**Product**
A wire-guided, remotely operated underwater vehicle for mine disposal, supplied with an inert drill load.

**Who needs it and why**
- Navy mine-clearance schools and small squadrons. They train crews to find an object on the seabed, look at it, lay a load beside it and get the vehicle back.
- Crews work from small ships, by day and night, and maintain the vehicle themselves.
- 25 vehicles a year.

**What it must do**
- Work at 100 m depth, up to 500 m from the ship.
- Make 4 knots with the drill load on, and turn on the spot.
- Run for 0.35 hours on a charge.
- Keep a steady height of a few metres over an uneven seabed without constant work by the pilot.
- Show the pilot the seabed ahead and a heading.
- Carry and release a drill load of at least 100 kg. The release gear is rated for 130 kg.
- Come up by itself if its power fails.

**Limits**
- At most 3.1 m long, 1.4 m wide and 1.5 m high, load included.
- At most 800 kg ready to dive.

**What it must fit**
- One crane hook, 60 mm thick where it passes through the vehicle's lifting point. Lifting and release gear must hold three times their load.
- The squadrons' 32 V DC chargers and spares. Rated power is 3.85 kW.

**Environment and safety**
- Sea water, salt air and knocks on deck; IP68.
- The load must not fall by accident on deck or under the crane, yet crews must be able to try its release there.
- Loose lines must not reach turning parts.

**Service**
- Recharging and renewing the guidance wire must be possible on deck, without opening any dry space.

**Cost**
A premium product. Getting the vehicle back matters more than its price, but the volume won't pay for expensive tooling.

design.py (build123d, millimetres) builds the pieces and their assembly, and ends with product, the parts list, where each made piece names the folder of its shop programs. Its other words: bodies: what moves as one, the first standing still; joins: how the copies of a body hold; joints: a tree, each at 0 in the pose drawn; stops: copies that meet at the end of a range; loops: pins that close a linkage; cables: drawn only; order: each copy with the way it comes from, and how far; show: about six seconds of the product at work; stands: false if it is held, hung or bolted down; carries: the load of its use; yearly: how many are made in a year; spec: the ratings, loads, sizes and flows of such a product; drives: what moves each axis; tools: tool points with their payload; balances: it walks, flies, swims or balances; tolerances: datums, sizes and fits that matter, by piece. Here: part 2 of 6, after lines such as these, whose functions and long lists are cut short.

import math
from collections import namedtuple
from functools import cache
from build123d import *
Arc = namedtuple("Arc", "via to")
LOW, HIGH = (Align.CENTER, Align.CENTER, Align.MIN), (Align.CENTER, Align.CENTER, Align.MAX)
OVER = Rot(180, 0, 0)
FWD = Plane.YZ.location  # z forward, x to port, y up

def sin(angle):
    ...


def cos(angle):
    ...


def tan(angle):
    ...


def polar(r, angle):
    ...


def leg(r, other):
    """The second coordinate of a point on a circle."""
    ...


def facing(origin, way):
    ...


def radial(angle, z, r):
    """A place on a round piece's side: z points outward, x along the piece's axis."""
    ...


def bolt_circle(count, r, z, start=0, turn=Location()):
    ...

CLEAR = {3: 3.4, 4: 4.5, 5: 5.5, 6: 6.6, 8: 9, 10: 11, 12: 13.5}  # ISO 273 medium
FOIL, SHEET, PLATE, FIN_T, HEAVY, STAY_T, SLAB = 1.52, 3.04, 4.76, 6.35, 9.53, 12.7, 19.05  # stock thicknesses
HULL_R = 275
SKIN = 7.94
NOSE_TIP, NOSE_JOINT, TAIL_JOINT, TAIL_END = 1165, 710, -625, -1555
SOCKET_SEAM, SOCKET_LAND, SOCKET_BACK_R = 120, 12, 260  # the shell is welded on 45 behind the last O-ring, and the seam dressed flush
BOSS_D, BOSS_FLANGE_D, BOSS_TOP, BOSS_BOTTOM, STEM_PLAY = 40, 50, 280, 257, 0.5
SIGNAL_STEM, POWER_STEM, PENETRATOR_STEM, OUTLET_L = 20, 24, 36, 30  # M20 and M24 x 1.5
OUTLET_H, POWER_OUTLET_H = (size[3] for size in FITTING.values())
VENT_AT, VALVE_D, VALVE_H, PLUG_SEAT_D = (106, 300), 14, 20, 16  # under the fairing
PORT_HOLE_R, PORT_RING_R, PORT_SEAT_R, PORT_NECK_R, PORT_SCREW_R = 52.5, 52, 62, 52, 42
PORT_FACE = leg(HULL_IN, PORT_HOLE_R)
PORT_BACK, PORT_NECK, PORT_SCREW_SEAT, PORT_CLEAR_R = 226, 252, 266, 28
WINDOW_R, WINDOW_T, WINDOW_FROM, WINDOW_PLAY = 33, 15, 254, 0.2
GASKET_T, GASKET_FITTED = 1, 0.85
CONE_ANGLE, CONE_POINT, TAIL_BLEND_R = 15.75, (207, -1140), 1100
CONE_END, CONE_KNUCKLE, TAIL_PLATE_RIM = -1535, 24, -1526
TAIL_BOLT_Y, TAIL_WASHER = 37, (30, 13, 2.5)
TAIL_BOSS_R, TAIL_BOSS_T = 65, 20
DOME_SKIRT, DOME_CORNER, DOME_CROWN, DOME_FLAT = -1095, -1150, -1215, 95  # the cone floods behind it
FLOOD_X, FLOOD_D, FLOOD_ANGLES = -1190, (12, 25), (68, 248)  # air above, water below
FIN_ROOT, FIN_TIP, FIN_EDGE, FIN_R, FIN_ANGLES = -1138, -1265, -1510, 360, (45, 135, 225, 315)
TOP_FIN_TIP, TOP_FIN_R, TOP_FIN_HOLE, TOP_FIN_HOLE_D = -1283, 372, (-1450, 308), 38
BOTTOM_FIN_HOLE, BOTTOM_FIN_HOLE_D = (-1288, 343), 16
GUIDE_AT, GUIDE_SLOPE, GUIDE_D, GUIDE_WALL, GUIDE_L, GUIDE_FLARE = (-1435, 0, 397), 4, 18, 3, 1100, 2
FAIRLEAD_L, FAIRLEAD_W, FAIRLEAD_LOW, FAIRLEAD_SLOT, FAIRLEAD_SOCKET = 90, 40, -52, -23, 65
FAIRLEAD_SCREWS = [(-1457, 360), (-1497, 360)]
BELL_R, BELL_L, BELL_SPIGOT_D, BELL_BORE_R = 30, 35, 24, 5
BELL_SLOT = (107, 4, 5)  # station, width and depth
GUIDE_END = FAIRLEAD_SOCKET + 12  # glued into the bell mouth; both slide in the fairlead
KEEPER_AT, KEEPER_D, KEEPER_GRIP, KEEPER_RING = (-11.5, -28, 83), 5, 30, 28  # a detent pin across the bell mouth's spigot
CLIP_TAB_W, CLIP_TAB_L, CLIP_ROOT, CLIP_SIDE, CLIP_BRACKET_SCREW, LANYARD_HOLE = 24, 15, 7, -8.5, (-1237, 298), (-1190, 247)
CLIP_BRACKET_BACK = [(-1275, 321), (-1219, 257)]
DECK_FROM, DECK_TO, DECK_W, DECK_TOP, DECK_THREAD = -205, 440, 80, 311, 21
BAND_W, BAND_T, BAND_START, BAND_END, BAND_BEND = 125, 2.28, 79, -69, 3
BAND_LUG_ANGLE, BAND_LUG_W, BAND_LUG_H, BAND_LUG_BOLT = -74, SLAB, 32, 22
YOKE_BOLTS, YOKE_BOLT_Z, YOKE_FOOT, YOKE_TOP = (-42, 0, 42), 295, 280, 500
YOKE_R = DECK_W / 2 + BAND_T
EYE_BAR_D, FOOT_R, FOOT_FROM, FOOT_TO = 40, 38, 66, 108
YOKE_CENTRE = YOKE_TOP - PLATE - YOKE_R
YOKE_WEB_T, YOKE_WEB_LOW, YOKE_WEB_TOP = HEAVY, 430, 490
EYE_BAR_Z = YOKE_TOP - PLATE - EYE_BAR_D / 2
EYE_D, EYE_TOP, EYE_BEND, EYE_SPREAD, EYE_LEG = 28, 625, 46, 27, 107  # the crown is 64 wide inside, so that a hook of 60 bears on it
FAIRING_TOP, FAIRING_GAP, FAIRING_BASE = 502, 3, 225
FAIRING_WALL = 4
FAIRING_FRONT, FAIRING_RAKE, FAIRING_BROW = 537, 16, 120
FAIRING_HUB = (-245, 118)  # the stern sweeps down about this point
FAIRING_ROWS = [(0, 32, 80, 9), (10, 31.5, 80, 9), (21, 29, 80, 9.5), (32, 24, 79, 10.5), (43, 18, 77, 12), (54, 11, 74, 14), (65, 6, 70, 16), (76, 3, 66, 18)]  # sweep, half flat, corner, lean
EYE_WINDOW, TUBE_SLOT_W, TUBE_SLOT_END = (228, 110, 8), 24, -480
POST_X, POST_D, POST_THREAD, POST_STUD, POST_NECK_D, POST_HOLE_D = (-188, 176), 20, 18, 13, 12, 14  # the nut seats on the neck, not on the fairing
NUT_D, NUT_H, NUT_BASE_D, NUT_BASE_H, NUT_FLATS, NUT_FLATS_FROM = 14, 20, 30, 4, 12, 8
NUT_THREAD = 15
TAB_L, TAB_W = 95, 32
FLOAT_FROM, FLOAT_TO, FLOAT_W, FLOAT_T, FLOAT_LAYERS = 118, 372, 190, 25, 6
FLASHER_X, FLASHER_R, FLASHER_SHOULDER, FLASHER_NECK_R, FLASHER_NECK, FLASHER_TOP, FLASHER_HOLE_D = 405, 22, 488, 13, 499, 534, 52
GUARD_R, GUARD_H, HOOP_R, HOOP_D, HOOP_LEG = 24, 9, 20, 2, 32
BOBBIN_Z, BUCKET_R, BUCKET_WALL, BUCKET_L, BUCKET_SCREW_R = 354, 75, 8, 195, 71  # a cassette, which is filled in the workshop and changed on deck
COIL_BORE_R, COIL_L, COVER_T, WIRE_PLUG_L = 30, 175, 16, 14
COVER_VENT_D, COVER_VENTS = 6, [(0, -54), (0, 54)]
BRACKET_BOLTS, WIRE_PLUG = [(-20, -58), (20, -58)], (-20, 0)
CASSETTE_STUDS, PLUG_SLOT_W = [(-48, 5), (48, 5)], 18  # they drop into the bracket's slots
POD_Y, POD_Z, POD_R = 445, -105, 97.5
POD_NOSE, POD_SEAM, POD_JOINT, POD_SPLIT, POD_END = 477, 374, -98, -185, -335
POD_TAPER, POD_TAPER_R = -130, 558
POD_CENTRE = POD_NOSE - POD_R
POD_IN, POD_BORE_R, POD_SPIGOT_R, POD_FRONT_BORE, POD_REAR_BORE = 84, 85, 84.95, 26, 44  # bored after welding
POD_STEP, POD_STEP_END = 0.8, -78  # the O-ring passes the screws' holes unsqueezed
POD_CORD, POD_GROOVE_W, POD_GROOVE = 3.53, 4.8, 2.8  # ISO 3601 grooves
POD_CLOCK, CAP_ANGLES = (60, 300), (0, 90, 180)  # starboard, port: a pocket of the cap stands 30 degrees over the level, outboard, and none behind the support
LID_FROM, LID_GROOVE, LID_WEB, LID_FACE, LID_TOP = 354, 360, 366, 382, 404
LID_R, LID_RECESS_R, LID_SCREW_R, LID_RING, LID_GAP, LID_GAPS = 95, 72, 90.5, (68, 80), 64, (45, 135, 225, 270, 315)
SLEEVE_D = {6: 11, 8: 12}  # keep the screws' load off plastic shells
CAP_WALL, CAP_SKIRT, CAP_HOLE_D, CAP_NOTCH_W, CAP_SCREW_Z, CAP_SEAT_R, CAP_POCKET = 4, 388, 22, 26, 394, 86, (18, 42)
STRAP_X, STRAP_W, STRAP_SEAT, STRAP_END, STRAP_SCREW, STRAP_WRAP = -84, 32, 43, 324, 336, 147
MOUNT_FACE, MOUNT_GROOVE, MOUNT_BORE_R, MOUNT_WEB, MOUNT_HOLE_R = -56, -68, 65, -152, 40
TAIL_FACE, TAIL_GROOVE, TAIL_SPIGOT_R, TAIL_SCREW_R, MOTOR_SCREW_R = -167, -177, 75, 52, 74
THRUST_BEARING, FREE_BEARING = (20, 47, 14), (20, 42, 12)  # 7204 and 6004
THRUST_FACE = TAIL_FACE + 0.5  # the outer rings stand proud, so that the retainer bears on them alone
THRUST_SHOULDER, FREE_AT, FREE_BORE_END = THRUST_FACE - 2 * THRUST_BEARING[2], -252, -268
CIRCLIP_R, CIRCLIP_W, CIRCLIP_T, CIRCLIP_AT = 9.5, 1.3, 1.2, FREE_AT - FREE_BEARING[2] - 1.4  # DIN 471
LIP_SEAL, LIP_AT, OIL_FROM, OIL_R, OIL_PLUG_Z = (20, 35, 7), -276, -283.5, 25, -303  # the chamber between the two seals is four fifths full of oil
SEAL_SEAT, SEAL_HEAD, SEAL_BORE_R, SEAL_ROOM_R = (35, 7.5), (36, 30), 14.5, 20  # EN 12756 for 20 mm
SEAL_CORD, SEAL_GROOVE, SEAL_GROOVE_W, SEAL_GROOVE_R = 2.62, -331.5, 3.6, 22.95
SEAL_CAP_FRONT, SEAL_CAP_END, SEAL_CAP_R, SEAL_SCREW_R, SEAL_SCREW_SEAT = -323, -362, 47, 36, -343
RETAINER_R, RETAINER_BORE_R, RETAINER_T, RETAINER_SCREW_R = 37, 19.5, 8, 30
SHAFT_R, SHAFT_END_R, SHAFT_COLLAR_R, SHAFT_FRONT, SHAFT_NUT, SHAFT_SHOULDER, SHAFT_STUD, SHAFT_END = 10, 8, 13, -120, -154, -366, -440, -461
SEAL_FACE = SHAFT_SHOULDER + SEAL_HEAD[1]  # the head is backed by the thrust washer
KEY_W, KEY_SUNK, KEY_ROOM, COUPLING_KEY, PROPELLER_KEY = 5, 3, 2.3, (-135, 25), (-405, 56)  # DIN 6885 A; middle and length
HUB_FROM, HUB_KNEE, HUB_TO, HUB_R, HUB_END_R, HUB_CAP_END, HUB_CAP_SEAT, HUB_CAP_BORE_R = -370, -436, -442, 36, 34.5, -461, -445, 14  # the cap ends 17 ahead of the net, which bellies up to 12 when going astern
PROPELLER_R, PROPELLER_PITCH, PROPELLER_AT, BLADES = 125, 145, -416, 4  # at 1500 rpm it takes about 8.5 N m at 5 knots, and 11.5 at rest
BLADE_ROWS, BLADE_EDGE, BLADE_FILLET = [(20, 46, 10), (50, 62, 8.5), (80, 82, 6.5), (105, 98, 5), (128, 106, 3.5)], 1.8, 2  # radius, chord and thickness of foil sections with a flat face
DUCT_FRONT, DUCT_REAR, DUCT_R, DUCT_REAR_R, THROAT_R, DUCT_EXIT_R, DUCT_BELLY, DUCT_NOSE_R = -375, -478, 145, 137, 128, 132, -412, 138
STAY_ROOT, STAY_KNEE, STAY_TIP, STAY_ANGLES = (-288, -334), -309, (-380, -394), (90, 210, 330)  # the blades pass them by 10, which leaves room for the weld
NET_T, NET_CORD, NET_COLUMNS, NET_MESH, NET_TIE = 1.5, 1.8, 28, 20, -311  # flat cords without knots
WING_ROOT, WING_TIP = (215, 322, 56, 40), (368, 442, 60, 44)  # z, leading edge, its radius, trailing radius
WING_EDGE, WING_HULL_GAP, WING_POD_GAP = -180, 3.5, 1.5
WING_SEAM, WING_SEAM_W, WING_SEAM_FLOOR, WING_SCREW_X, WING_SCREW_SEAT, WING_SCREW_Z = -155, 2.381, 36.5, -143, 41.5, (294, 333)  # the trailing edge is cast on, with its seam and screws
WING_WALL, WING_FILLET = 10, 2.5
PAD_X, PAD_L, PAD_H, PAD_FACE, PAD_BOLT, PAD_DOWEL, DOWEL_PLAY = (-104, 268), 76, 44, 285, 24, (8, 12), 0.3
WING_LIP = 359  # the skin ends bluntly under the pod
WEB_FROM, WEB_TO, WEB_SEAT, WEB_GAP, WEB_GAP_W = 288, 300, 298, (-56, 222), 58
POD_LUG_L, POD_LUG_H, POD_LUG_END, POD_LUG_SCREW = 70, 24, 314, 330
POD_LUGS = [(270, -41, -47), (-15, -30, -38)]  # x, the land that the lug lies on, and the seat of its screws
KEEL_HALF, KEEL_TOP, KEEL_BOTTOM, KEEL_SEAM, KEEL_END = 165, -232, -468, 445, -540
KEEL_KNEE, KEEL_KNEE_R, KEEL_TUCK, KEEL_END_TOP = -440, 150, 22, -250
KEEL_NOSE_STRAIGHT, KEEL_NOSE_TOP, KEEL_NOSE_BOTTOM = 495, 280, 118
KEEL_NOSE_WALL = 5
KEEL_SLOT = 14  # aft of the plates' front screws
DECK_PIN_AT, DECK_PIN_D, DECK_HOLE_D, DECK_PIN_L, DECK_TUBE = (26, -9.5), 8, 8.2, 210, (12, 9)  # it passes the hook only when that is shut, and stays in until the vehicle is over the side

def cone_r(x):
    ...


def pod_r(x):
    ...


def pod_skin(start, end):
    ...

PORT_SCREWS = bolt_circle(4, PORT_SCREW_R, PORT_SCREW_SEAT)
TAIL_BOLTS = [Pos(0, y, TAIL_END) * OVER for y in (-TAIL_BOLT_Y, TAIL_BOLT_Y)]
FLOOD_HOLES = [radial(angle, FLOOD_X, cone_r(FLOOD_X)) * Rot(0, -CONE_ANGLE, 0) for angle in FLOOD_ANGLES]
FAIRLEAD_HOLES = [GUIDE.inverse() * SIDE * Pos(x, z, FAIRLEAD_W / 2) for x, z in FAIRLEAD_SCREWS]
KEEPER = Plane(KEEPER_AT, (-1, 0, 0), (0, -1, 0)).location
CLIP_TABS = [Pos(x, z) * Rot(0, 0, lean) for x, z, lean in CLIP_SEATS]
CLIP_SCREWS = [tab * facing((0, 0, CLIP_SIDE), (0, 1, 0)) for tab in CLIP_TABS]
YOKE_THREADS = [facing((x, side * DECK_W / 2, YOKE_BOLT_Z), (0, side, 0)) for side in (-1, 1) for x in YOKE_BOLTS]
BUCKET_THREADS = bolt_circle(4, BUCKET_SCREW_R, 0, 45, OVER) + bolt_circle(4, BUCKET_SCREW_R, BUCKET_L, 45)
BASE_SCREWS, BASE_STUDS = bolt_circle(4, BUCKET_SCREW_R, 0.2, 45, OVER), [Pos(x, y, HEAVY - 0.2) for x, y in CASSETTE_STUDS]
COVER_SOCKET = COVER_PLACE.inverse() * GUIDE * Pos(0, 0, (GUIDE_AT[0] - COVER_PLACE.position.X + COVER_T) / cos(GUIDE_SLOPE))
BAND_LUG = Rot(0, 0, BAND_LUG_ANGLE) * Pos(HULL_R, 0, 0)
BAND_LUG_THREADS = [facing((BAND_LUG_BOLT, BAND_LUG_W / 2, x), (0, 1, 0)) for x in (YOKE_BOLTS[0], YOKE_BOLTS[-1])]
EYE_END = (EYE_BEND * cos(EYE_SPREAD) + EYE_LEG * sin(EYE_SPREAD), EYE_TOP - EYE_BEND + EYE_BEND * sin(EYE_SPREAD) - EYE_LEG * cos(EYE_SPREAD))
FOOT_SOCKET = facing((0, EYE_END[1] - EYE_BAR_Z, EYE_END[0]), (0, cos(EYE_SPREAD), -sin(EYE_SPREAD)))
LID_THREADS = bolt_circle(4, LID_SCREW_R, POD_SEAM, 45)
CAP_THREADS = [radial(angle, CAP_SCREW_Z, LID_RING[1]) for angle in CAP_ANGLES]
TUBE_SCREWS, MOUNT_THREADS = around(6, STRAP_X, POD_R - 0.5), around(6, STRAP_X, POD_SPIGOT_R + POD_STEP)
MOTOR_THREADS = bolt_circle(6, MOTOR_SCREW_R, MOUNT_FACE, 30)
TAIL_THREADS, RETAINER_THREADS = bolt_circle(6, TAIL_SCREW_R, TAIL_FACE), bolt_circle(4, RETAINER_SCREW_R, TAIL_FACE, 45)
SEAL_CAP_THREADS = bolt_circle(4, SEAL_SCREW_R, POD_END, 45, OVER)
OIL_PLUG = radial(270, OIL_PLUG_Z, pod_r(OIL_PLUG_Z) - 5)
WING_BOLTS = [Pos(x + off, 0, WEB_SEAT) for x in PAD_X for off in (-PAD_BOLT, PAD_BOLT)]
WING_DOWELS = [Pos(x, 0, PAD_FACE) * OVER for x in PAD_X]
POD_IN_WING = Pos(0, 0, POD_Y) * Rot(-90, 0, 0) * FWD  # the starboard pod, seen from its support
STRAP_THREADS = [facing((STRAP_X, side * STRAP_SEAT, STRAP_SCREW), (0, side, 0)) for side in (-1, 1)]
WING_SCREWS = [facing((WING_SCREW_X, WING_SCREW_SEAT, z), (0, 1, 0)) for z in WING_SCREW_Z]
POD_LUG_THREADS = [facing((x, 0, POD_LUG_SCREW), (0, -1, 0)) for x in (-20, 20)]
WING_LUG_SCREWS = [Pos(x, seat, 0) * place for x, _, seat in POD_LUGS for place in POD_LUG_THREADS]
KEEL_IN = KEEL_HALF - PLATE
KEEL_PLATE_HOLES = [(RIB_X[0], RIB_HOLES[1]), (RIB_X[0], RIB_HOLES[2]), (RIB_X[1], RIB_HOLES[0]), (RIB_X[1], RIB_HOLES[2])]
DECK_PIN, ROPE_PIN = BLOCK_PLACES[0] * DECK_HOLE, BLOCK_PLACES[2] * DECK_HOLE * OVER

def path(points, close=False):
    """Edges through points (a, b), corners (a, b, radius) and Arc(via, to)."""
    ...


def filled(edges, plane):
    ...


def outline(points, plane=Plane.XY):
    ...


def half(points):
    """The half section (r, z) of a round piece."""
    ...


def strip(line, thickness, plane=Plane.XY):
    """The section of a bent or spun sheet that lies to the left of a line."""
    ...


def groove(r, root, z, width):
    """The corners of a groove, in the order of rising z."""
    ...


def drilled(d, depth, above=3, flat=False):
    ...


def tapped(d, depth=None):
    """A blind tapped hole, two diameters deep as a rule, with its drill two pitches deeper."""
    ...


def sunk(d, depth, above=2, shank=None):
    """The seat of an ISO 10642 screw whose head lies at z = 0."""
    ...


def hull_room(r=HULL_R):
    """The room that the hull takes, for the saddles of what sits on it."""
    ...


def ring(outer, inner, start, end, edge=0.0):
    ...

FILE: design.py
@cache
def make_port_ring():
    bore, lip, mouth = WINDOW_R + WINDOW_PLAY, WINDOW_FROM + WINDOW_T + GASKET_FITTED, PORT_CLEAR_R + 1.5
    with BuildPart() as part:
        revolve(half([(bore, PORT_FACE), (PORT_RING_R, PORT_FACE), (PORT_RING_R, leg(HULL_R, PORT_RING_R)), Arc((PORT_SCREW_R, leg(HULL_R, PORT_SCREW_R)), (mouth, leg(HULL_R, mouth))),
                      (PORT_CLEAR_R, leg(HULL_R, mouth) - 1.5), (PORT_CLEAR_R, lip), (bore, lip)]), Axis.Z)
        with Locations(*PORT_SCREWS):
            Hole(CLEAR[5] / 2, 10)
            Cylinder(5, 10, align=LOW, mode=Mode.SUBTRACT)
    return part.part


@cache
def make_window():
    return ring(WINDOW_R, 0, WINDOW_FROM, WINDOW_FROM + WINDOW_T, 0.8)


@cache
def make_window_gasket():
    return ring(WINDOW_R, PORT_CLEAR_R, 0, GASKET_T)


# ---------------------------------------------------------------- tail
TAIL_LINE = path([(0, CONE_END), (cone_r(CONE_END), CONE_END, CONE_KNUCKLE), (HULL_R, CONE_POINT[1] + (HULL_R - CONE_POINT[0]) / tan(CONE_ANGLE), TAIL_BLEND_R), (HULL_R, TAIL_JOINT - SOCKET_SEAM)])
CONE_WALL = SKIN / cos(CONE_ANGLE) + 0.05
DOME_LINE = path([(0, DOME_CROWN), (DOME_FLAT, DOME_CROWN, 260), (cone_r(DOME_CORNER) - CONE_WALL, DOME_CORNER, 50), (cone_r(DOME_SKIRT) - CONE_WALL, DOME_SKIRT)])


def make_tail_shell():
    with BuildPart() as shell:
        revolve(strip(TAIL_LINE, SKIN, Plane.XZ), Axis.Z)
        with Locations(*TAIL_BOLTS):
            Hole(CLEAR[12] / 2, 40)
        for place, d in zip(FLOOD_HOLES, FLOOD_D):
            with Locations(place):
                Hole(d / 2, SKIN + 2)
    return shell.part


def make_tail_dome():
    with BuildPart() as dome:
        revolve(strip(DOME_LINE, FIN_T, Plane.XZ), Axis.Z)
    return dome.part


def make_tail_boss():
    with BuildPart() as boss:
        add(ring(TAIL_BOSS_R, 0, 0, TAIL_BOSS_T, 1))
        with Locations((0, -TAIL_BOLT_Y), (0, TAIL_BOLT_Y)):
            Hole(6)  # M12
    return boss.part


def make_tail_plate():
    centre = TAIL_LINE[1].arc_center
    knuckle = [(centre.X + leg(CONE_KNUCKLE + 0.2, z - centre.Y), z) for z in (TAIL_PLATE_RIM, (TAIL_PLATE_RIM + CONE_END) / 2, CONE_END)]
    with BuildPart() as plate:
        revolve(half([(0, TAIL_END), (cone_r(TAIL_END), TAIL_END, 3), (cone_r(TAIL_PLATE_RIM), TAIL_PLATE_RIM), knuckle[0], Arc(*knuckle[1:]), (0, CONE_END)]), Axis.Z)
        with Locations(*TAIL_BOLTS):
            Hole(CLEAR[12] / 2, 40)
    return plate.part


def fin_outline(tip, r):
    return outline([(FIN_EDGE, cone_r(FIN_EDGE)), (FIN_ROOT, cone_r(FIN_ROOT)), (tip, r, 25), (FIN_EDGE, r, 15)])


@cache
def make_fin():
    with BuildPart() as fin:
        extrude(fin_outline(FIN_TIP, FIN_R), FIN_T / 2, both=True)
    return fin.part


def make_bottom_fin():
    with BuildPart() as fin:
        add(make_fin())
        with Locations(BOTTOM_FIN_HOLE):
            Hole(BOTTOM_FIN_HOLE_D / 2)
    return fin.part


def make_top_fin():
    with BuildPart() as fin:
        extrude(fin_outline(TOP_FIN_TIP, TOP_FIN_R), FIN_T / 2, both=True)
        with Locations(TOP_FIN_HOLE):
            Hole(TOP_FIN_HOLE_D / 2)
        with Locations(*FAIRLEAD_SCREWS, CLIP_BRACKET_SCREW, LANYARD_HOLE):
            Hole(CLEAR[6] / 2)
    return fin.part


def make_fairlead():
    r = FAIRLEAD_W / 2
    with BuildPart() as block:
        extrude(outline([(-r, FAIRLEAD_LOW, 4), (r, FAIRLEAD_LOW, 4), (r, r, r), (-r, r, r)]), FAIRLEAD_L)
        chamfer(block.faces().sort_by(Axis.Z)[0].edges(), 3)
        with Locations((0, FAIRLEAD_SLOT, 0)):
            Box(FIN_T + 0.3, 40, 2 * FAIRLEAD_L, align=(Align.CENTER, Align.MAX, Align.CENTER), mode=Mode.SUBTRACT)
        Hole(GUIDE_D / 2 + 0.15)
        with Locations((0, 0, FAIRLEAD_SOCKET)):
            Cylinder(BELL_SPIGOT_D / 2, FAIRLEAD_L, align=LOW, mode=Mode.SUBTRACT)
        with Locations(*FAIRLEAD_HOLES):
            Hole(CLEAR[6] / 2)
        with Locations(KEEPER):
            Box(10, 18, 30, align=LOW, mode=Mode.SUBTRACT)  # room for the pin's ring
            Hole(KEEPER_D / 2 + 0.1, KEEPER_GRIP + 7)
            with Locations((0, 0, 0.3 - KEEPER_GRIP)):
                Cylinder(KEEPER_D / 2 + 0.7, 3, align=HIGH, mode=Mode.SUBTRACT)  # its ball springs out here
    return block.part


def make_bell_mouth():
    r, socket, end = BELL_SPIGOT_D / 2 - 0.15, GUIDE_D / 2 + 0.1, FAIRLEAD_L + BELL_L
    with BuildPart() as bell:
        revolve(half([(BELL_BORE_R, GUIDE_END), (socket, GUIDE_END), (socket, FAIRLEAD_SOCKET), (r - 0.6, FAIRLEAD_SOCKET), (r, FAIRLEAD_SOCKET + 1.5), (r, FAIRLEAD_L), (BELL_R - 7, FAIRLEAD_L),
                      (BELL_R - 7, FAIRLEAD_L + 7), (BELL_R, FAIRLEAD_L + 7, 3), (BELL_R, end, 10), (BELL_BORE_R, end, 10)]), Axis.Z)
        with Locations(KEEPER):
            Hole(KEEPER_D / 2 + 0.15, 2 * KEEPER_GRIP)
        with Locations((0, BELL_R, BELL_SLOT[0])):
            Box(2 * BELL_R, 2 * BELL_SLOT[2], BELL_SLOT[1], mode=Mode.SUBTRACT)
    return bell.part


def make_guide_tube():
    with BuildPart() as tube:
        add(ring(GUIDE_D / 2, GUIDE_D / 2 - GUIDE_WALL, GUIDE_END - GUIDE_L, GUIDE_END))
        chamfer(tube.faces().sort_by(Axis.Z)[0].inner_wires()[0].edges(), GUIDE_FLARE)  # where the wire runs in
    return tube.part


CLIP_TAB_LINE = path([(FIN_T / 2 + SHEET, -CLIP_ROOT), (FIN_T / 2 + SHEET, 0, 2 * SHEET), (-CLIP_TAB_L, 0)])
CLIP_ROOTS = [[tuple((tab * Pos(side * CLIP_TAB_W / 2, -CLIP_ROOT)).position)[:2] for side in (1, -1)] for tab in CLIP_TABS]
CLIP_BRACKET = [*CLIP_ROOTS[1], (CLIP_ROOTS[0][0][0], 310, 6), *CLIP_ROOTS[0], *[(*point, 3) for point in CLIP_BRACKET_BACK]]


def make_clip_bracket():
    with BuildPart() as bracket:
        extrude(outline(CLIP_BRACKET, Plane.XY.offset(FIN_T / 2)), SHEET)
        for tab in CLIP_TABS:
            extrude(strip(CLIP_TAB_LINE, SHEET, Plane(tab * Rot(0, -90, 0))), CLIP_TAB_W / 2, both=True)
        with Locations(CLIP_BRACKET_SCREW):
            Hole(CLEAR[6] / 2, 10)
        with Locations(*CLIP_SCREWS):
            Hole(CLEAR[4] / 2, SHEET + 1)
    return bracket.part


# ---------------------------------------------------------------- lifting band and eye
def band_line():
    """The port half's inner face: down the deck beam, round the hull, out along its lug."""
    start, end = Vector(*polar(HULL_R, BAND_START)), Vector(*polar(HULL_R, BAND_END))
    top = (DECK_W / 2, start.Y + (start.X - DECK_W / 2) / tan(BAND_START))
    turn = BAND_END - BAND_LUG_ANGLE
    foot, tip = (Vector(r, BAND_LUG_W / 2).rotate(Axis.Z, BAND_LUG_ANGLE) for r in ((HULL_R - BAND_LUG_W / 2 * sin(turn)) / cos(turn), HULL_R + BAND_LUG_H + 2))
    return path([(DECK_W / 2, DECK_TOP), (*top, BAND_BEND + BAND_T), (start.X, start.Y), Arc((HULL_R, 0), (end.X, end.Y)), (foot.X, foot.Y, BAND_BEND + BAND_T), (tip.X, tip.Y)])


BAND_LINE = band_line()
YOKE_LINE = path([(-YOKE_R, YOKE_FOOT), (-YOKE_R, YOKE_CENTRE), Arc((0, YOKE_TOP - PLATE), (YOKE_R, YOKE_CENTRE)), (YOKE_R, YOKE_FOOT)])


@cache
def make_band():
    with BuildPart() as band:
        extrude(strip(BAND_LINE, BAND_T), BAND_W / 2, both=True)
        with Locations(*[FWD.inverse() * place for place in YOKE_THREADS[3:]], *[BAND_LUG * place for place in BAND_LUG_THREADS]):
            Hole(CLEAR[10] / 2, 2 * BAND_T)
    return band.part


def make_yoke():
    with BuildPart() as yoke:
        extrude(strip(YOKE_LINE, PLATE), BAND_W / 2, both=True)
        with Locations(*[FWD.inverse() * place for place in YOKE_THREADS]):
            Hole(CLEAR[10] / 2, 10)
    return yoke.part


@cache
def make_yoke_web():
    """Fills the yoke's crown round the bar, so that the lift doesn't bend the yoke."""
    r = YOKE_R - 0.1
    with BuildPart() as web:
        with BuildSketch():
            add(outline([(-r, YOKE_WEB_LOW, 3), (r, YOKE_WEB_LOW, 3), (r, YOKE_CENTRE), Arc((0, YOKE_CENTRE + r), (-r, YOKE_CENTRE))]))
            with Locations((0, YOKE_WEB_TOP)):
                Rectangle(2 * r, r, align=(Align.CENTER, Align.MIN), mode=Mode.SUBTRACT)
            with Locations((0, EYE_BAR_Z)):
                Circle(EYE_BAR_D / 2 + 0.2, mode=Mode.SUBTRACT)
        extrude(amount=YOKE_WEB_T / 2, both=True)
    return web.part


def make_eye_bar():
    return ring(EYE_BAR_D / 2, 0, -FOOT_TO, FOOT_TO, 1)


@cache
def make_eye_foot():
    with BuildPart() as foot:
        revolve(half([(EYE_BAR_D / 2 + 0.1, FOOT_FROM), (FOOT_R, FOOT_FROM, 2), (FOOT_R, FOOT_TO, 8), (EYE_BAR_D / 2 + 0.1, FOOT_TO)]), Axis.Z)
        with Locations(FOOT_SOCKET):
            Cylinder(EYE_D / 2 + 0.25, 30, align=LOW, mode=Mode.SUBTRACT)
    return foot.part


EYE_LINE = path([(-EYE_END[0], EYE_END[1]), (0, EYE_END[1] + EYE_END[0] / tan(EYE_SPREAD), EYE_BEND), EYE_END])


def bent_rod(line, d):
    with BuildPart() as rod:
        with BuildSketch(Plane(line[0] @ 0, z_dir=line[0] % 0)):
            Circle(d / 2)
        sweep(path=Wire(line))
    return rod.part


def make_lifting_eye():
    return bent_rod(EYE_LINE, EYE_D)


# ---------------------------------------------------------------- fairing
def fairing_section(sweep_angle, flat, corner, lean, inset):
    crown, foot = FAIRING_TOP - FAIRING_HUB[1] - inset, 60
    top = flat + (corner - inset) * tan(45 - lean / 2)
    base = top + (crown - foot) * tan(lean)
    plane = Plane(Pos(FAIRING_HUB[0], 0, FAIRING_HUB[1]) * Rot(0, -sweep_angle, 0) * FWD)
    return outline([(-base, foot), (base, foot), (top, crown, corner - inset), (-top, crown, corner - inset)], plane)


@cache
def fairing_body(inset=0):
    """The solid fairing from FAIRING_BASE up, or with inset the room inside it."""
    _, flat, corner, lean = FAIRING_ROWS[0]
    top, low = FAIRING_TOP - inset, FAIRING_BASE - 20
    front = [(FAIRING_FRONT - inset / cos(FAIRING_RAKE) - (z - HULL_R) * tan(FAIRING_RAKE), z) for z in (low, top)]
    crown = flat + (corner - inset) * tan(45 - lean / 2)
    base = crown + (top - low) * tan(lean)
    with BuildPart() as body:
        extrude(outline([(FAIRING_HUB[0], low), front[0], (*front[1], FAIRING_BROW - inset), (FAIRING_HUB[0], top)], Plane.XZ), 200, both=True)
        extrude(outline([(-base, low), (base, low), (crown, top), (-crown, top)], Plane.YZ), 700, both=True, mode=Mode.INTERSECT)
        fillet([e for e in body.edges() if e.center().Z > low + 1 and e.center().X > FAIRING_HUB[0] + 1 and abs(e.center().Y) > 1], corner - inset)
        loft([fairing_section(*row, inset) for row in FAIRING_ROWS])
        split(bisect_by=Plane.XY.offset(FAIRING_BASE))
    return body.part


def make_fairing():
    with BuildPart() as fairing:
        add(fairing_body())
        add(fairing_body(FAIRING_WALL), mode=Mode.SUBTRACT)
        add(hull_room(HULL_R + FAIRING_GAP), mode=Mode.SUBTRACT)
        with BuildSketch(Plane.XY.offset(FAIRING_BASE)):
            RectangleRounded(*EYE_WINDOW)
            with Locations((FLASHER_X, 0)):
                Circle(FLASHER_HOLE_D / 2)
            with Locations(*[(x, 0) for x in POST_X]):
                Circle(POST_HOLE_D / 2)
            with Locations((TUBE_SLOT_END - 100, 0)):
                SlotOverall(200, TUBE_SLOT_W)
        extrude(amount=FAIRING_TOP, mode=Mode.SUBTRACT)
    return fairing.part


@cache
def make_fairing_post():
    r, neck, seat = POST_D / 2, POST_NECK_D / 2, FAIRING_TOP - DECK_TOP
    top, end = seat - FAIRING_WALL, seat + POST_STUD
    with BuildPart() as post:
        revolve(half([(0, -POST_THREAD), (5, -POST_THREAD), (6, 1 - POST_THREAD), *groove(6, 4.7, -3.5, 3.5)[:3], (r - 0.5, 0), (r, 0.5),  # M12, with its relief
                      (r, top - 0.5), (r - 0.5, top), (neck, top), (neck, seat), *groove(4, 3.1, seat, 2.5)[1:], (4, end - 0.8), (3.2, end), (0, end)]), Axis.Z)  # M8
        with Locations(radial(0, top - 20, r)):
            Hole(3)  # for a tommy bar
    return post.part


@cache
def fairing_nut_blank():
    return turned([(0, 0), (NUT_BASE_D / 2, 0), (NUT_BASE_D / 2, NUT_BASE_H / 2), (NUT_D / 2, NUT_BASE_H), (NUT_D / 2, NUT_H - 1), (NUT_D / 2 - 1, NUT_H), (0, NUT_H)])


@cache
def make_fairing_nut():
    with BuildPart() as nut:
        add(fairing_nut_blank())
        with BuildSketch(Plane.XY.offset(NUT_FLATS_FROM)):
            Circle(NUT_D)
            RegularPolygon(NUT_FLATS / 2, 6, major_radius=False, mode=Mode.SUBTRACT)
        extrude(amount=NUT_H, mode=Mode.SUBTRACT)
        with Locations(OVER):
            add(tapped(8, NUT_THREAD), mode=Mode.SUBTRACT)
    return nut.part


def make_fairing_tab():
    with BuildPart() as tab:
        with BuildSketch():
            with Locations((TAB_W / 2 - TAB_L / 2, 0)):
                SlotOverall(TAB_L, TAB_W)
            Circle(CLEAR[8] / 2, mode=Mode.SUBTRACT)
        extrude(amount=SHEET)
    return tab.part


@cache
def make_float_layer():
    with BuildPart() as layer:
        with BuildSketch():
            with Locations(((FLOAT_FROM + FLOAT_TO) / 2, 0)):
                RectangleRounded(FLOAT_TO - FLOAT_FROM, FLOAT_W, 20)
            with Locations((POST_X[1], 0)):
                Circle(POST_D / 2 + 5, mode=Mode.SUBTRACT)
        extrude(amount=FLOAT_T)
    return layer.part


def make_guard_ring():
    with BuildPart() as part:
        add(ring(GUARD_R, FLASHER_NECK_R + 0.05, 0, GUARD_H, 0.5))
        with PolarLocations(HOOP_R, 4):
            Hole(HOOP_D / 2 + 0.05)
    return part.part


HOOP_LINE = path([(-HOOP_R, 0), (-HOOP_R, HOOP_LEG), Arc((0, HOOP_LEG + HOOP_R), (HOOP_R, HOOP_LEG)), (HOOP_R, 0)])


def make_guard_hoop():
    return bent_rod(HOOP_LINE, HOOP_D)

def make_bobbin_bracket():
    with BuildPart() as bracket:
        with BuildSketch():
            Circle(BUCKET_R + 2)
            for width, feet in ((PLUG_SLOT_W, [WIRE_PLUG]), (CLEAR[6], CASSETTE_STUDS)):
                with Locations(*[(x, y + BUCKET_R) for x, y in feet]):
                    SlotCenterToCenter(2 * BUCKET_R, width, rotation=90, mode=Mode.SUBTRACT)
        extrude(amount=HEAVY)
        with Locations(*[(x, y, HEAVY - 0.2) for x, y in BRACKET_BOLTS]):
            add(sunk(8, HEAVY), mode=Mode.SUBTRACT)
    return bracket.part


def make_bobbin_base():
    with BuildPart() as base:
        Cylinder(BUCKET_R + 2, HEAVY, align=LOW)
        with Locations(*BASE_SCREWS):
            add(sunk(4, HEAVY), mode=Mode.SUBTRACT)
        with Locations(*BASE_STUDS):
            add(sunk(6, HEAVY, shank=6), mode=Mode.SUBTRACT)  # M6
        with Locations(WIRE_PLUG):
            Hole(6)  # M12
    return base.part


def make_bobbin_bucket():
    with BuildPart() as bucket:
        add(ring(BUCKET_R, BUCKET_R - BUCKET_WALL, 0, BUCKET_L))
        with Locations(*BUCKET_THREADS):
            add(tapped(4, 12), mode=Mode.SUBTRACT)
    return bucket.part


def make_bobbin_cover():
    r, low = BUCKET_R - BUCKET_WALL - 0.4, COIL_L - BUCKET_L
    with BuildPart() as cover:
        revolve(half([(0, 0), (r - 8, 0), (r - 8, low), (r - 1, low), (r, low + 1), (r, 0), (BUCKET_R + 2, 0), (BUCKET_R + 2, COVER_T - 1), (BUCKET_R + 1, COVER_T), (0, COVER_T)]), Axis.Z)
        with Locations(*bolt_circle(4, BUCKET_SCREW_R, 0, 45)):
            Hole(CLEAR[4] / 2, COVER_T + 1, mode=Mode.SUBTRACT)
        with Locations(*COVER_VENTS):
            Hole(COVER_VENT_D / 2)
        with Locations(COVER_SOCKET):
            Hole(GUIDE_D / 2 + 0.25, COVER_T + 3)
    return cover.part


# ---------------------------------------------------------------- pods
@cache
def make_pod_tube():
    front, rear, mouth = POD_SEAM - POD_FRONT_BORE, POD_JOINT + POD_REAR_BORE, POD_BORE_R + POD_STEP
    with BuildPart() as tube:
        revolve(half([(mouth + 0.8, POD_JOINT), (POD_R - 0.5, POD_JOINT), (POD_R, POD_JOINT + 0.5), (POD_R, POD_SEAM - 0.5), (POD_R - 0.5, POD_SEAM), (POD_BORE_R + 0.8, POD_SEAM), (POD_BORE_R, POD_SEAM - 2.2), (POD_BORE_R, front), (POD_IN, front - 1),
                      (POD_IN, rear + 1), (POD_BORE_R, rear), (POD_BORE_R, POD_STEP_END + 3.2), (mouth, POD_STEP_END + 1), (mouth, POD_JOINT + 2.2)]), Axis.Z)
        with Locations(*LID_THREADS):
            add(tapped(5), mode=Mode.SUBTRACT)
        with Locations(*TUBE_SCREWS):
            add(sunk(6, 15), mode=Mode.SUBTRACT)
    return tube.part


@cache
def make_pod_lid():
    bore = (POWER_STEM + STEM_PLAY) / 2
    with BuildPart() as lid:
        revolve(half([(bore, LID_WEB), (LID_RECESS_R, LID_WEB), (LID_RECESS_R, LID_FROM), (POD_SPIGOT_R - 0.8, LID_FROM), (POD_SPIGOT_R, LID_FROM + 2),
                      *groove(POD_SPIGOT_R, POD_BORE_R - POD_GROOVE, LID_GROOVE, POD_GROOVE_W), (POD_SPIGOT_R, POD_SEAM), (LID_R, POD_SEAM), (LID_R, LID_FACE),
                      (LID_RING[1], LID_FACE), (LID_RING[1], LID_TOP - 1), (LID_RING[1] - 1, LID_TOP), (LID_RING[0], LID_TOP), (LID_RING[0], LID_FACE), (bore, LID_FACE)]), Axis.Z)
        with Locations(*[Pos(0, 0, LID_FACE) * Rot(0, 0, angle) for angle in LID_GAPS]):
            Box(LID_R, LID_GAP, 30, align=(Align.MIN, Align.CENTER, Align.MIN), mode=Mode.SUBTRACT)  # leaves three lugs for the cap
        with Locations(*LID_THREADS):
            Hole(CLEAR[5] / 2, 9)
        with Locations(*CAP_THREADS):
            Hole(3, 14)  # M6
    return lid.part


@cache
def pod_body(gap=0, straight_on=0):
    """The pod, or the room that it needs for its cap to be drawn off."""
    with BuildPart() as body:
        r, nose = POD_R + gap, POD_NOSE + gap + straight_on
        revolve(half([(0, POD_END), (pod_r(POD_END) + gap, POD_END), Arc((pod_r(POD_SPLIT) + gap, POD_SPLIT), (r, POD_TAPER)), (r, nose, r), (0, nose)]), Axis.Z)
    return body.part


@cache
def make_starboard_pod_cap():
    inner, pockets = POD_R - CAP_WALL, [POD_CLOCK[0] + angle for angle in CAP_ANGLES]
    with BuildPart() as cap:
        add(POD_IN_WING.inverse() * wing_body(0, 20))  # the end of the support's leading edge comes off with the cap
        Cylinder(POD_R - 0.5, POD_NOSE, align=LOW, mode=Mode.INTERSECT)
        add(pod_body())
        split(bisect_by=Plane.XY.offset(POD_SEAM))
        with BuildPart(mode=Mode.SUBTRACT):
            revolve(half([(0, POD_SEAM), (LID_R + 0.3, POD_SEAM), (LID_R + 0.3, CAP_SKIRT), (leg(inner, CAP_SKIRT - POD_CENTRE), CAP_SKIRT), Arc((inner * cos(45), POD_CENTRE + inner * sin(45)), (0, POD_CENTRE + inner))]), Axis.Z)
            with Locations(*[radial(angle, CAP_SCREW_Z + 0.5, LID_RING[1] + 0.1) for angle in pockets]):
                Box(CAP_POCKET[0] + 6, CAP_POCKET[1] + 6, 20, align=LOW, mode=Mode.SUBTRACT)
        with Locations(*[radial(angle, CAP_SCREW_Z, CAP_SEAT_R) for angle in pockets]):
            Box(*CAP_POCKET, 20, align=LOW, mode=Mode.SUBTRACT)
            Hole(SLEEVE_D[6] / 2 + 0.1, 10)
        with Locations((0, 0, POD_NOSE)):  # flood hole
            Hole(CAP_HOLE_D / 2, 10)
        with BuildSketch(Plane(radial(0, POD_SEAM, POD_R))):  # an open notch, so that the cap comes off over the motor's cable
            SlotCenterToCenter(2 * (LID_FACE + POWER_OUTLET_H - POD_SEAM), CAP_NOTCH_W)
        extrude(amount=-16, mode=Mode.SUBTRACT)
    return cap.part


def make_port_pod_cap():
    with BuildPart() as cap:
        add(make_starboard_pod_cap())
        mirror(about=Plane.YZ, mode=Mode.REPLACE)
    return cap.part


@cache
def make_motor_mount():
    with BuildPart() as mount:
        revolve(half([(TAIL_SPIGOT_R + 0.8, POD_SPLIT), (pod_r(POD_SPLIT), POD_SPLIT), pod_skin(POD_SPLIT, POD_TAPER), (POD_R, POD_JOINT - 0.5), (POD_R - 0.5, POD_JOINT),
                      (POD_SPIGOT_R + POD_STEP, POD_JOINT), (POD_SPIGOT_R + POD_STEP, POD_STEP_END - 1), (POD_SPIGOT_R, POD_STEP_END),
                      *groove(POD_SPIGOT_R, POD_BORE_R - POD_GROOVE, MOUNT_GROOVE, POD_GROOVE_W), (POD_SPIGOT_R, MOUNT_FACE - 2), (POD_SPIGOT_R - 0.8, MOUNT_FACE),
                      (MOUNT_BORE_R + 0.5, MOUNT_FACE), (MOUNT_BORE_R, MOUNT_FACE - 0.5), (MOUNT_BORE_R, MOUNT_WEB), (MOUNT_HOLE_R, MOUNT_WEB), (MOUNT_HOLE_R, TAIL_FACE),
                      (TAIL_SPIGOT_R, TAIL_FACE), (TAIL_SPIGOT_R, POD_SPLIT + 2.2)]), Axis.Z)
        with Locations(*MOTOR_THREADS, *MOUNT_THREADS):
            add(tapped(6), mode=Mode.SUBTRACT)
        with Locations(*TAIL_THREADS):
            Hole(CLEAR[6] / 2, 16)
    return mount.part


@cache
def make_pod_tail():
    spigot, seat, bore, lip, shoulder = TAIL_SPIGOT_R - 0.05, THRUST_BEARING[1] / 2, FREE_BEARING[1] / 2, LIP_SEAL[1] / 2, POD_SPLIT - 0.2
    with BuildPart() as tail:
        revolve(half([(OIL_R + 0.6, POD_END), (pod_r(POD_END), POD_END), pod_skin(POD_END, shoulder), (spigot, shoulder), *groove(spigot, TAIL_SPIGOT_R - POD_GROOVE, TAIL_GROOVE, POD_GROOVE_W),
                      (spigot, TAIL_FACE - 2), (spigot - 0.8, TAIL_FACE), (seat + 0.5, TAIL_FACE), (seat, TAIL_FACE - 0.5), (seat, THRUST_SHOULDER), (bore, THRUST_SHOULDER), (bore, FREE_BORE_END),
                      (SHAFT_R + 2.5, FREE_BORE_END), (SHAFT_R + 2.5, LIP_AT), (lip, LIP_AT), (lip, OIL_FROM), (lip + 0.6, OIL_FROM - 1.6), (OIL_R, OIL_FROM - 1.6), (OIL_R, POD_END + 1.6)]), Axis.Z)
        with Locations(*TAIL_THREADS):
            add(tapped(6), mode=Mode.SUBTRACT)
        with Locations(*RETAINER_THREADS, *SEAL_CAP_THREADS):
            add(tapped(5), mode=Mode.SUBTRACT)
        with Locations(OIL_PLUG):
            Cylinder(PLUG_SEAT_D / 2, 12, align=LOW, mode=Mode.SUBTRACT)
            add(drilled(10, 11, 1, True), mode=Mode.SUBTRACT)  # M10 x 1
            add(drilled(9, 45), mode=Mode.SUBTRACT)
    return tail.part


@cache
def make_bearing_retainer():
    with BuildPart() as retainer:
        add(ring(RETAINER_R, RETAINER_BORE_R, THRUST_FACE, THRUST_FACE + RETAINER_T, 0.5))
        with Locations(*RETAINER_THREADS):
            Hole(CLEAR[5] / 2)
    return retainer.part


@cache
def make_seal_cap():
    """The sea stands round the seal's head and presses the seat onto its shoulder; oil lies behind the seat."""
    spigot, pocket, shoulder = OIL_R - 0.05, SEAL_SEAT[0] / 2, SEAL_FACE + SEAL_SEAT[1]
    with BuildPart() as cap:
        revolve(half([(SEAL_ROOM_R, SEAL_CAP_END), (SEAL_CAP_R, SEAL_CAP_END, 2), (pod_r(POD_END), POD_END), (spigot, POD_END), *groove(spigot, SEAL_GROOVE_R, SEAL_GROOVE, SEAL_GROOVE_W),
                      (spigot, SEAL_CAP_FRONT - 1.5), (spigot - 0.6, SEAL_CAP_FRONT), (SEAL_BORE_R, SEAL_CAP_FRONT), (SEAL_BORE_R, shoulder), (pocket, shoulder), (pocket, SEAL_FACE + 2.5),
                      (pocket + 0.5, SEAL_FACE + 1), (SEAL_ROOM_R, SEAL_FACE + 1)]), Axis.Z)
        with Locations(*[Pos(0, 0, SEAL_SCREW_SEAT - POD_END) * place for place in SEAL_CAP_THREADS]):
            Hole(CLEAR[5] / 2, 9)
            Cylinder(5, 25, align=LOW, mode=Mode.SUBTRACT)
    return cap.part


@cache
def propeller_shaft(stock=0):
    """With that much to be ground off the seats of its bearings and seals."""
    end, seat = SHAFT_END_R - 0.01, SHAFT_R + stock
    with BuildPart() as shaft:
        revolve(half([(0, SHAFT_END), (5, SHAFT_END), (6, SHAFT_END + 1), (6, SHAFT_STUD), (end - 0.5, SHAFT_STUD), (end, SHAFT_STUD + 0.5), (end, SHAFT_SHOULDER),  # M12
                      (SHAFT_R - 0.6, SHAFT_SHOULDER), (seat, SHAFT_SHOULDER + 2 + stock / 0.3), *groove(seat, CIRCLIP_R, CIRCLIP_AT, CIRCLIP_W), (seat, FREE_AT), (SHAFT_COLLAR_R, FREE_AT), (SHAFT_COLLAR_R, THRUST_SHOULDER),
                      (seat, THRUST_SHOULDER), (seat, THRUST_FACE - 4), (SHAFT_R, THRUST_FACE - 2), (SHAFT_R, SHAFT_NUT - 0.8), (SHAFT_R - 0.8, SHAFT_NUT),  # M20 x 1
                      (end, SHAFT_NUT), (end, SHAFT_FRONT - 0.5), (end - 0.5, SHAFT_FRONT), (0, SHAFT_FRONT)]), Axis.Z)
        with BuildSketch(Plane.YZ.offset(SHAFT_END_R - KEY_SUNK)):
            for middle, length in (COUPLING_KEY, PROPELLER_KEY):
                with Locations((0, middle)):
                    SlotOverall(length, KEY_W, rotation=90)
        extrude(amount=KEY_SUNK, mode=Mode.SUBTRACT)
    return shaft.part


def make_propeller_shaft():
    return propeller_shaft()


def make_thrust_washer():
    return ring(20, SHAFT_END_R + 0.1, HUB_FROM, SHAFT_SHOULDER, 0.5)


def blade_section(r, chord, thickness):
    """A flat face that looks aft and a cambered back, thickest at about a third of the chord from the leading edge."""
    pitch = math.degrees(math.atan(PROPELLER_PITCH / (2 * math.pi * r)))
    lead, edge = Vector(*polar(chord / 2, pitch)), Vector(0, BLADE_EDGE)
    camber = Vector(0, thickness / cos(pitch) - BLADE_EDGE)
    back = Edge.make_bezier(lead + edge, 0.85 * lead + edge + 1.5 * camber, -0.2 * lead + edge + 1.15 * camber, edge - lead)
    return filled([back, *path([tuple(point)[:2] for point in (edge - lead, -lead, lead, lead + edge)])], Plane((r, 0, PROPELLER_AT), (0, 1, 0), (1, 0, 0)))


@cache
def propeller_casting(stock=0):
    """With that much to be faced off each end of the hub."""
    with BuildPart() as blade:
        loft([blade_section(*row) for row in BLADE_ROWS])
        with Locations((0, 0, PROPELLER_AT)):
            Cylinder(PROPELLER_R, 100, rotation=(0, 0, 180), mode=Mode.INTERSECT)
    with BuildPart() as casting:
        revolve(half([(0, HUB_TO - stock), (HUB_END_R - stock / 4, HUB_TO - stock), (HUB_R, HUB_KNEE), (HUB_R, HUB_FROM + stock), (0, HUB_FROM + stock)]), Axis.Z)
        with PolarLocations(0, BLADES, 45):
            add(blade.part)
        fillet([edge for edge in casting.edges().filter_by(GeomType.BSPLINE) if abs(math.hypot((edge @ 0.5).X, (edge @ 0.5).Y) - HUB_R) < 0.3], BLADE_FILLET)
    return casting.part


@cache
def make_starboard_propeller():
    with BuildPart() as propeller:
        add(propeller_casting())
        with Locations((0, 0, HUB_TO)):
            Cylinder(SHAFT_END_R, HUB_FROM - HUB_TO, align=LOW, mode=Mode.SUBTRACT)
            Box(SHAFT_END_R + KEY_ROOM, KEY_W, HUB_FROM - HUB_TO, align=(Align.MIN, Align.CENTER, Align.MIN), mode=Mode.SUBTRACT)
    return propeller.part


def make_port_propeller():
    with BuildPart() as propeller:
        add(make_starboard_propeller())
        mirror(about=Plane.XZ, mode=Mode.REPLACE)
    return propeller.part


@cache
def make_hub_cap():
    with BuildPart() as cap:
        revolve(half([(HUB_CAP_BORE_R, HUB_CAP_END, 2), (HUB_END_R - 3, HUB_CAP_END, 12), (HUB_END_R, HUB_TO), (6.25, HUB_TO), (6.25, HUB_CAP_SEAT), (HUB_CAP_BORE_R, HUB_CAP_SEAT)]), Axis.Z)
    return cap.part


DUCT_MOUTH = [(DUCT_NOSE_R - 2.5, DUCT_FRONT), (THROAT_R, DUCT_FRONT - 32)]


@cache
def make_duct():
    with BuildPart() as duct:
        revolve(half([(DUCT_EXIT_R, DUCT_REAR, 1.5), (DUCT_REAR_R, DUCT_REAR, 1.5), (DUCT_R, DUCT_BELLY, 200), (DUCT_R, DUCT_FRONT, 5), (*DUCT_MOUTH[0], 4), (*DUCT_MOUTH[1], 30), (THROAT_R, DUCT_REAR + 35, 100)]), Axis.Z)
    return duct.part


@cache
def make_stay():
    (r0, z0), (r1, z1) = DUCT_MOUTH
    tip = [(r0 + (r1 - r0) * (z - z0) / (z1 - z0) - 0.2, z) for z in STAY_TIP]
    toe = (pod_r(STAY_ROOT[0]), STAY_ROOT[0])
    with BuildPart() as stay:
        extrude(outline([toe, pod_skin(*STAY_ROOT), tip[1], tip[0], (tip[0][0] - 1, DUCT_FRONT + 3, 6), (toe[0] - 2, STAY_KNEE, 25), (toe[0] + 2, toe[1])]), STAY_T / 2, both=True)
    return stay.part


NET_CORNERS = [(pod_r(NET_TIE), NET_TIE), (DUCT_R, DUCT_FRONT + 3), (DUCT_R, DUCT_BELLY), (DUCT_REAR_R, DUCT_REAR), (0, DUCT_REAR)]


@cache
def make_net():
    """Knotted netting, drawn over the duct and tied round the pod."""
    (tie_r, _), (_, brow), *_ = NET_CORNERS
    with BuildPart() as net:
        revolve(half([*NET_CORNERS, (0, DUCT_REAR - NET_T), (DUCT_REAR_R + NET_T, DUCT_REAR - NET_T), (DUCT_R + NET_T, DUCT_BELLY), (DUCT_R + NET_T, brow + NET_T / 2), (tie_r + NET_T, NET_TIE + NET_T)]), Axis.Z)
        meshes, step = [], 360 / NET_COLUMNS
        rows = 5
        rise = (DUCT_R - tie_r - 6) / (rows + 1)
        for row in range(rows):  # the front cone
            r = tie_r + 3.5 + (row + 1) * rise
            wide, long = r * sin(step / 2) - 0.7 * NET_CORD, rise - 0.9 * NET_CORD
            mesh = Solid.extrude(outline([(r - long, 0), (r, -wide), (r + long, 0), (r, wide)], Plane.XY.offset(brow - 1)), (0, 0, 80))
            meshes += [Rot(0, 0, step * (k + row / 2)) * mesh for k in range(NET_COLUMNS)]
        rows = 6
        rise = (brow - DUCT_REAR - 2) / (rows + 1)
        for row in range(rows):  # the duct's outside
            z = brow - 1.5 - (row + 1) * rise
            wide, long = DUCT_REAR_R * sin(step / 2) - 0.5 * NET_CORD, rise - 0.7 * NET_CORD
            mesh = Solid.extrude(outline([(-wide, z), (0, z - long), (wide, z), (0, z + long)], Plane.YZ.offset(DUCT_REAR_R - 2)), (15, 0, 0))
            meshes += [Rot(0, 0, step * (k + row / 2)) * mesh for k in range(NET_COLUMNS)]
        with BuildSketch(Plane.XY.offset(DUCT_REAR - 2 * NET_T), mode=Mode.PRIVATE) as back:
            with GridLocations(NET_MESH, NET_MESH, 14, 14):
                Rectangle(NET_MESH - NET_CORD, NET_MESH - NET_CORD)
            Circle(DUCT_REAR_R - 2, mode=Mode.INTERSECT)
        meshes += [Solid.extrude(face, (0, 0, 3 * NET_T)) for face in back.sketch.faces()]
        add(meshes, mode=Mode.SUBTRACT)
        with Locations(*[radial(angle, NET_TIE, tie_r) for angle in STAY_ANGLES]):
            Box(48, STAY_T + 1, 70, mode=Mode.SUBTRACT)  # it is laced round the stays' roots
    return net.part


def strap_line():
    """The inner face: from the support's top round the pod to its underside. x points outboard."""
    start = Vector(*polar(POD_R, STRAP_WRAP))
    knee = start.X + (start.Y - STRAP_SEAT) * tan(STRAP_WRAP)
    return path([(STRAP_END - POD_Y, STRAP_SEAT), (knee, STRAP_SEAT, 2 * FOIL), (start.X, start.Y), Arc((POD_R, 0), (start.X, -start.Y)), (knee, -STRAP_SEAT, 2 * FOIL), (STRAP_END - POD_Y, -STRAP_SEAT)])


STRAP_LINE = strap_line()


@cache
def make_pod_strap():
    with BuildPart() as strap:
        extrude(strip(STRAP_LINE, FOIL), STRAP_W / 2, both=True)
        with Locations(facing((STRAP_SCREW - POD_Y, 0, 0), (0, 1, 0))):
            Hole(CLEAR[6] / 2, 2 * STRAP_SEAT)
    return strap.part


@cache
def pod_lug(land):
    with BuildPart() as lug:
        with Locations((0, land, POD_LUG_END)):
            Box(POD_LUG_L, POD_LUG_H, 50, align=(Align.CENTER, Align.MIN, Align.MIN))
        with Locations((0, 0, POD_Y)):
            add(hull_room(POD_R), mode=Mode.SUBTRACT)
        with Locations(*[Pos(0, land, 0) * place for place in POD_LUG_THREADS]):
            add(tapped(8), mode=Mode.SUBTRACT)
    return lug.part


def make_pod_lug():
    return pod_lug(POD_LUGS[0][1])


def make_rear_pod_lug():
    return pod_lug(POD_LUGS[1][1])


def wing_section(z, inset):
    share = (z - WING_ROOT[0]) / (WING_TIP[0] - WING_ROOT[0])
    edge, front, rear = (a + (b - a) * share for a, b in zip(WING_ROOT[1:], WING_TIP[1:]))
    ahead, behind = Vector(edge - front - inset / 3, 0), Vector(WING_EDGE + rear, 0)
    lean = 90 + math.degrees(math.asin((front - rear) / (ahead - behind).length))
    nose, tail = ([tuple(centre + Vector(*polar(r - inset, angle)))[:2] for angle in angles] for centre, r, angles in ((ahead, front, (-lean, 0, lean)), (behind, rear, (lean, 180, -lean))))
    return outline([nose[0], Arc(*nose[1:]), tail[0], Arc(*tail[1:])], Plane.XY.offset(z))


@cache
def wing_body(inset=0, beyond=0):
    with BuildPart() as body:
        loft([wing_section(z, inset) for z in (WING_ROOT[0] - beyond, WING_TIP[0] + beyond)], ruled=True)
    return body.part


@cache
def wing_room(stock=0):
    """The hollow of a support, less its web with two pads and the lands for the pod's lugs."""
    with BuildPart() as room:
        add(wing_body(WING_WALL, 10))
        with Locations((0, 0, WEB_FROM)):
            Box(1000, 200, WEB_TO - WEB_FROM, align=LOW, mode=Mode.SUBTRACT)
        fillet([edge for edge in room.edges() if WEB_FROM - 0.1 < edge.center().Z < WEB_TO + 0.1], 4)
        with BuildSketch(Plane.XY.offset(WEB_FROM)):
            with Locations((sum(WEB_GAP) / 2, 0)):
                SlotOverall(WEB_GAP[1] - WEB_GAP[0], WEB_GAP_W)
        extrude(amount=WEB_TO - WEB_FROM)
        with Locations(*[(x, 0, PAD_FACE - stock) for x in PAD_X]):
            Box(PAD_L, PAD_H - 4, 8, align=LOW, mode=Mode.SUBTRACT)
        fillet([edge for edge in room.edges(Select.LAST) if abs(edge.center().Z - WEB_FROM) < 0.01], WING_FILLET)
        for x, land, _ in POD_LUGS:
            with Locations((x, land + stock, POD_LUG_END - 2)):
                Box(POD_LUG_L, 20, 80, align=(Align.CENTER, Align.MAX, Align.MIN), mode=Mode.SUBTRACT)
            fillet([edge for edge in room.edges(Select.LAST) if edge.bounding_box().max.Y < land - 1 and edge.center().Z < WING_TIP[0]], WING_FILLET)
    return room.part


WING_ENDS = [Pos(0, -POD_Z, 0) * hull_room(HULL_R + WING_HULL_GAP), POD_IN_WING * Rot(0, 0, 180) * pod_body(WING_POD_GAP, POD_R)]


def support_casting(stock=0):
    with BuildPart() as casting:
        add(wing_body(0, 5))
        add(wing_room(stock), mode=Mode.SUBTRACT)
        add(WING_ENDS, mode=Mode.SUBTRACT)
        split(bisect_by=Plane.XY.offset(WING_LIP), keep=Keep.BOTTOM)
    return casting.part


@cache
def make_starboard_support():
    with BuildPart() as support:
        add(support_casting())
        for side in (-1, 1):
            with BuildSketch(Plane((STRAP_X, side * STRAP_SEAT, STRAP_END + 38), (1, 0, 0), (0, side, 0))):
                RectangleRounded(STRAP_W + 4, 88, 4.8)
            extrude(amount=10, mode=Mode.SUBTRACT)
        with Locations(*STRAP_THREADS):
            Hole(3, 14)  # M6
        with Locations((WING_SEAM, WING_SEAM_FLOOR, WING_LIP)):
            Box(WING_SEAM_W, 10, 2 * WING_LIP, align=(Align.CENTER, Align.MIN, Align.CENTER), mode=Mode.SUBTRACT)
        with Locations(*WING_SCREWS):
            Cylinder(6, 5, align=LOW, mode=Mode.SUBTRACT)
            add(tapped(6), mode=Mode.SUBTRACT)
        with Locations(*WING_BOLTS):
            Hole(CLEAR[10] / 2, 16)
            Cylinder(10, 3, align=LOW, mode=Mode.SUBTRACT)
        with Locations(*WING_DOWELS):
            Hole((PAD_DOWEL[0] + DOWEL_PLAY) / 2, 16)
        with Locations(*WING_LUG_SCREWS):
            Hole(CLEAR[8] / 2, 9)
            Cylinder(7.5, 20, align=LOW, mode=Mode.SUBTRACT)
    return support.part


def make_port_support():
    with BuildPart() as support:
        add(make_starboard_support())
        mirror(about=Plane.XZ, mode=Mode.REPLACE)
    return support.part


# ---------------------------------------------------------------- keel and latches
KEEL_LINE = path([(KEEL_SEAM, -KEEL_HALF), (KEEL_KNEE, -KEEL_HALF, KEEL_KNEE_R + PLATE), (KEEL_END, -KEEL_HALF + (KEEL_KNEE - KEEL_END) * tan(KEEL_TUCK))])


@cache
def keel_plate():
    tuck = KEEL_LINE[2]
    with BuildPart() as plate:
        extrude(strip(KEEL_LINE, -PLATE, Plane.XY.offset(KEEL_BOTTOM)), KEEL_TOP - KEEL_BOTTOM)
        with BuildSketch(Plane(tuck @ 0, -(tuck % 0), (tuck % 0).rotate(Axis.Z, 90))):
            Polygon((0, KEEL_TOP), (-tuck.length, KEEL_END_TOP), (-tuck.length, KEEL_TOP), align=None)  # the top edge follows the hull
        extrude(amount=2 * PLATE, both=True, mode=Mode.SUBTRACT)
        with BuildSketch(Plane.XZ.offset(KEEL_HALF)):
            with Locations(*KEEL_PLATE_HOLES[:2]):
                Circle(CLEAR[8] / 2)
            with Locations(*[(x - KEEL_SLOT / 2, z) for x, z in KEEL_PLATE_HOLES[2:]]):
                SlotCenterToCenter(KEEL_SLOT, CLEAR[8])
        extrude(amount=-PLATE, mode=Mode.SUBTRACT)
    return plate.part


def make_starboard_keel_plate():
    with BuildPart() as plate:
        add(keel_plate())
        with Locations(DECK_PIN * Pos(0, 0, KEEL_HALF)):
            Hole(DECK_TUBE[0] / 2, 2 * PLATE)  # for the deck pin, behind the pod
    return plate.part


def make_port_keel_plate():
    with BuildPart() as plate:
        add(keel_plate())
        mirror(about=Plane.XZ, mode=Mode.REPLACE)
    return plate.part


def keel_nose_section(z, inset):
    bow = KEEL_NOSE_BOTTOM + (KEEL_NOSE_TOP - KEEL_NOSE_BOTTOM) * (z - KEEL_BOTTOM) / (KEEL_TOP - KEEL_BOTTOM) - 1.2 * inset
    y, back = KEEL_IN + KEEL_NOSE_WALL - inset, KEEL_SEAM + 2 - inset
    round_end = Edge.make_bezier((KEEL_NOSE_STRAIGHT, -y), (KEEL_NOSE_STRAIGHT + 0.6 * bow, -y), (KEEL_NOSE_STRAIGHT + 1.3 * bow, -0.6 * y), (KEEL_NOSE_STRAIGHT + 1.3 * bow, 0.6 * y),
                                 (KEEL_NOSE_STRAIGHT + 0.6 * bow, y), (KEEL_NOSE_STRAIGHT, y))
    return filled([round_end, *path([(KEEL_NOSE_STRAIGHT, y), (back, y), (back, -y), (KEEL_NOSE_STRAIGHT, -y)])], Plane.XY.offset(z))
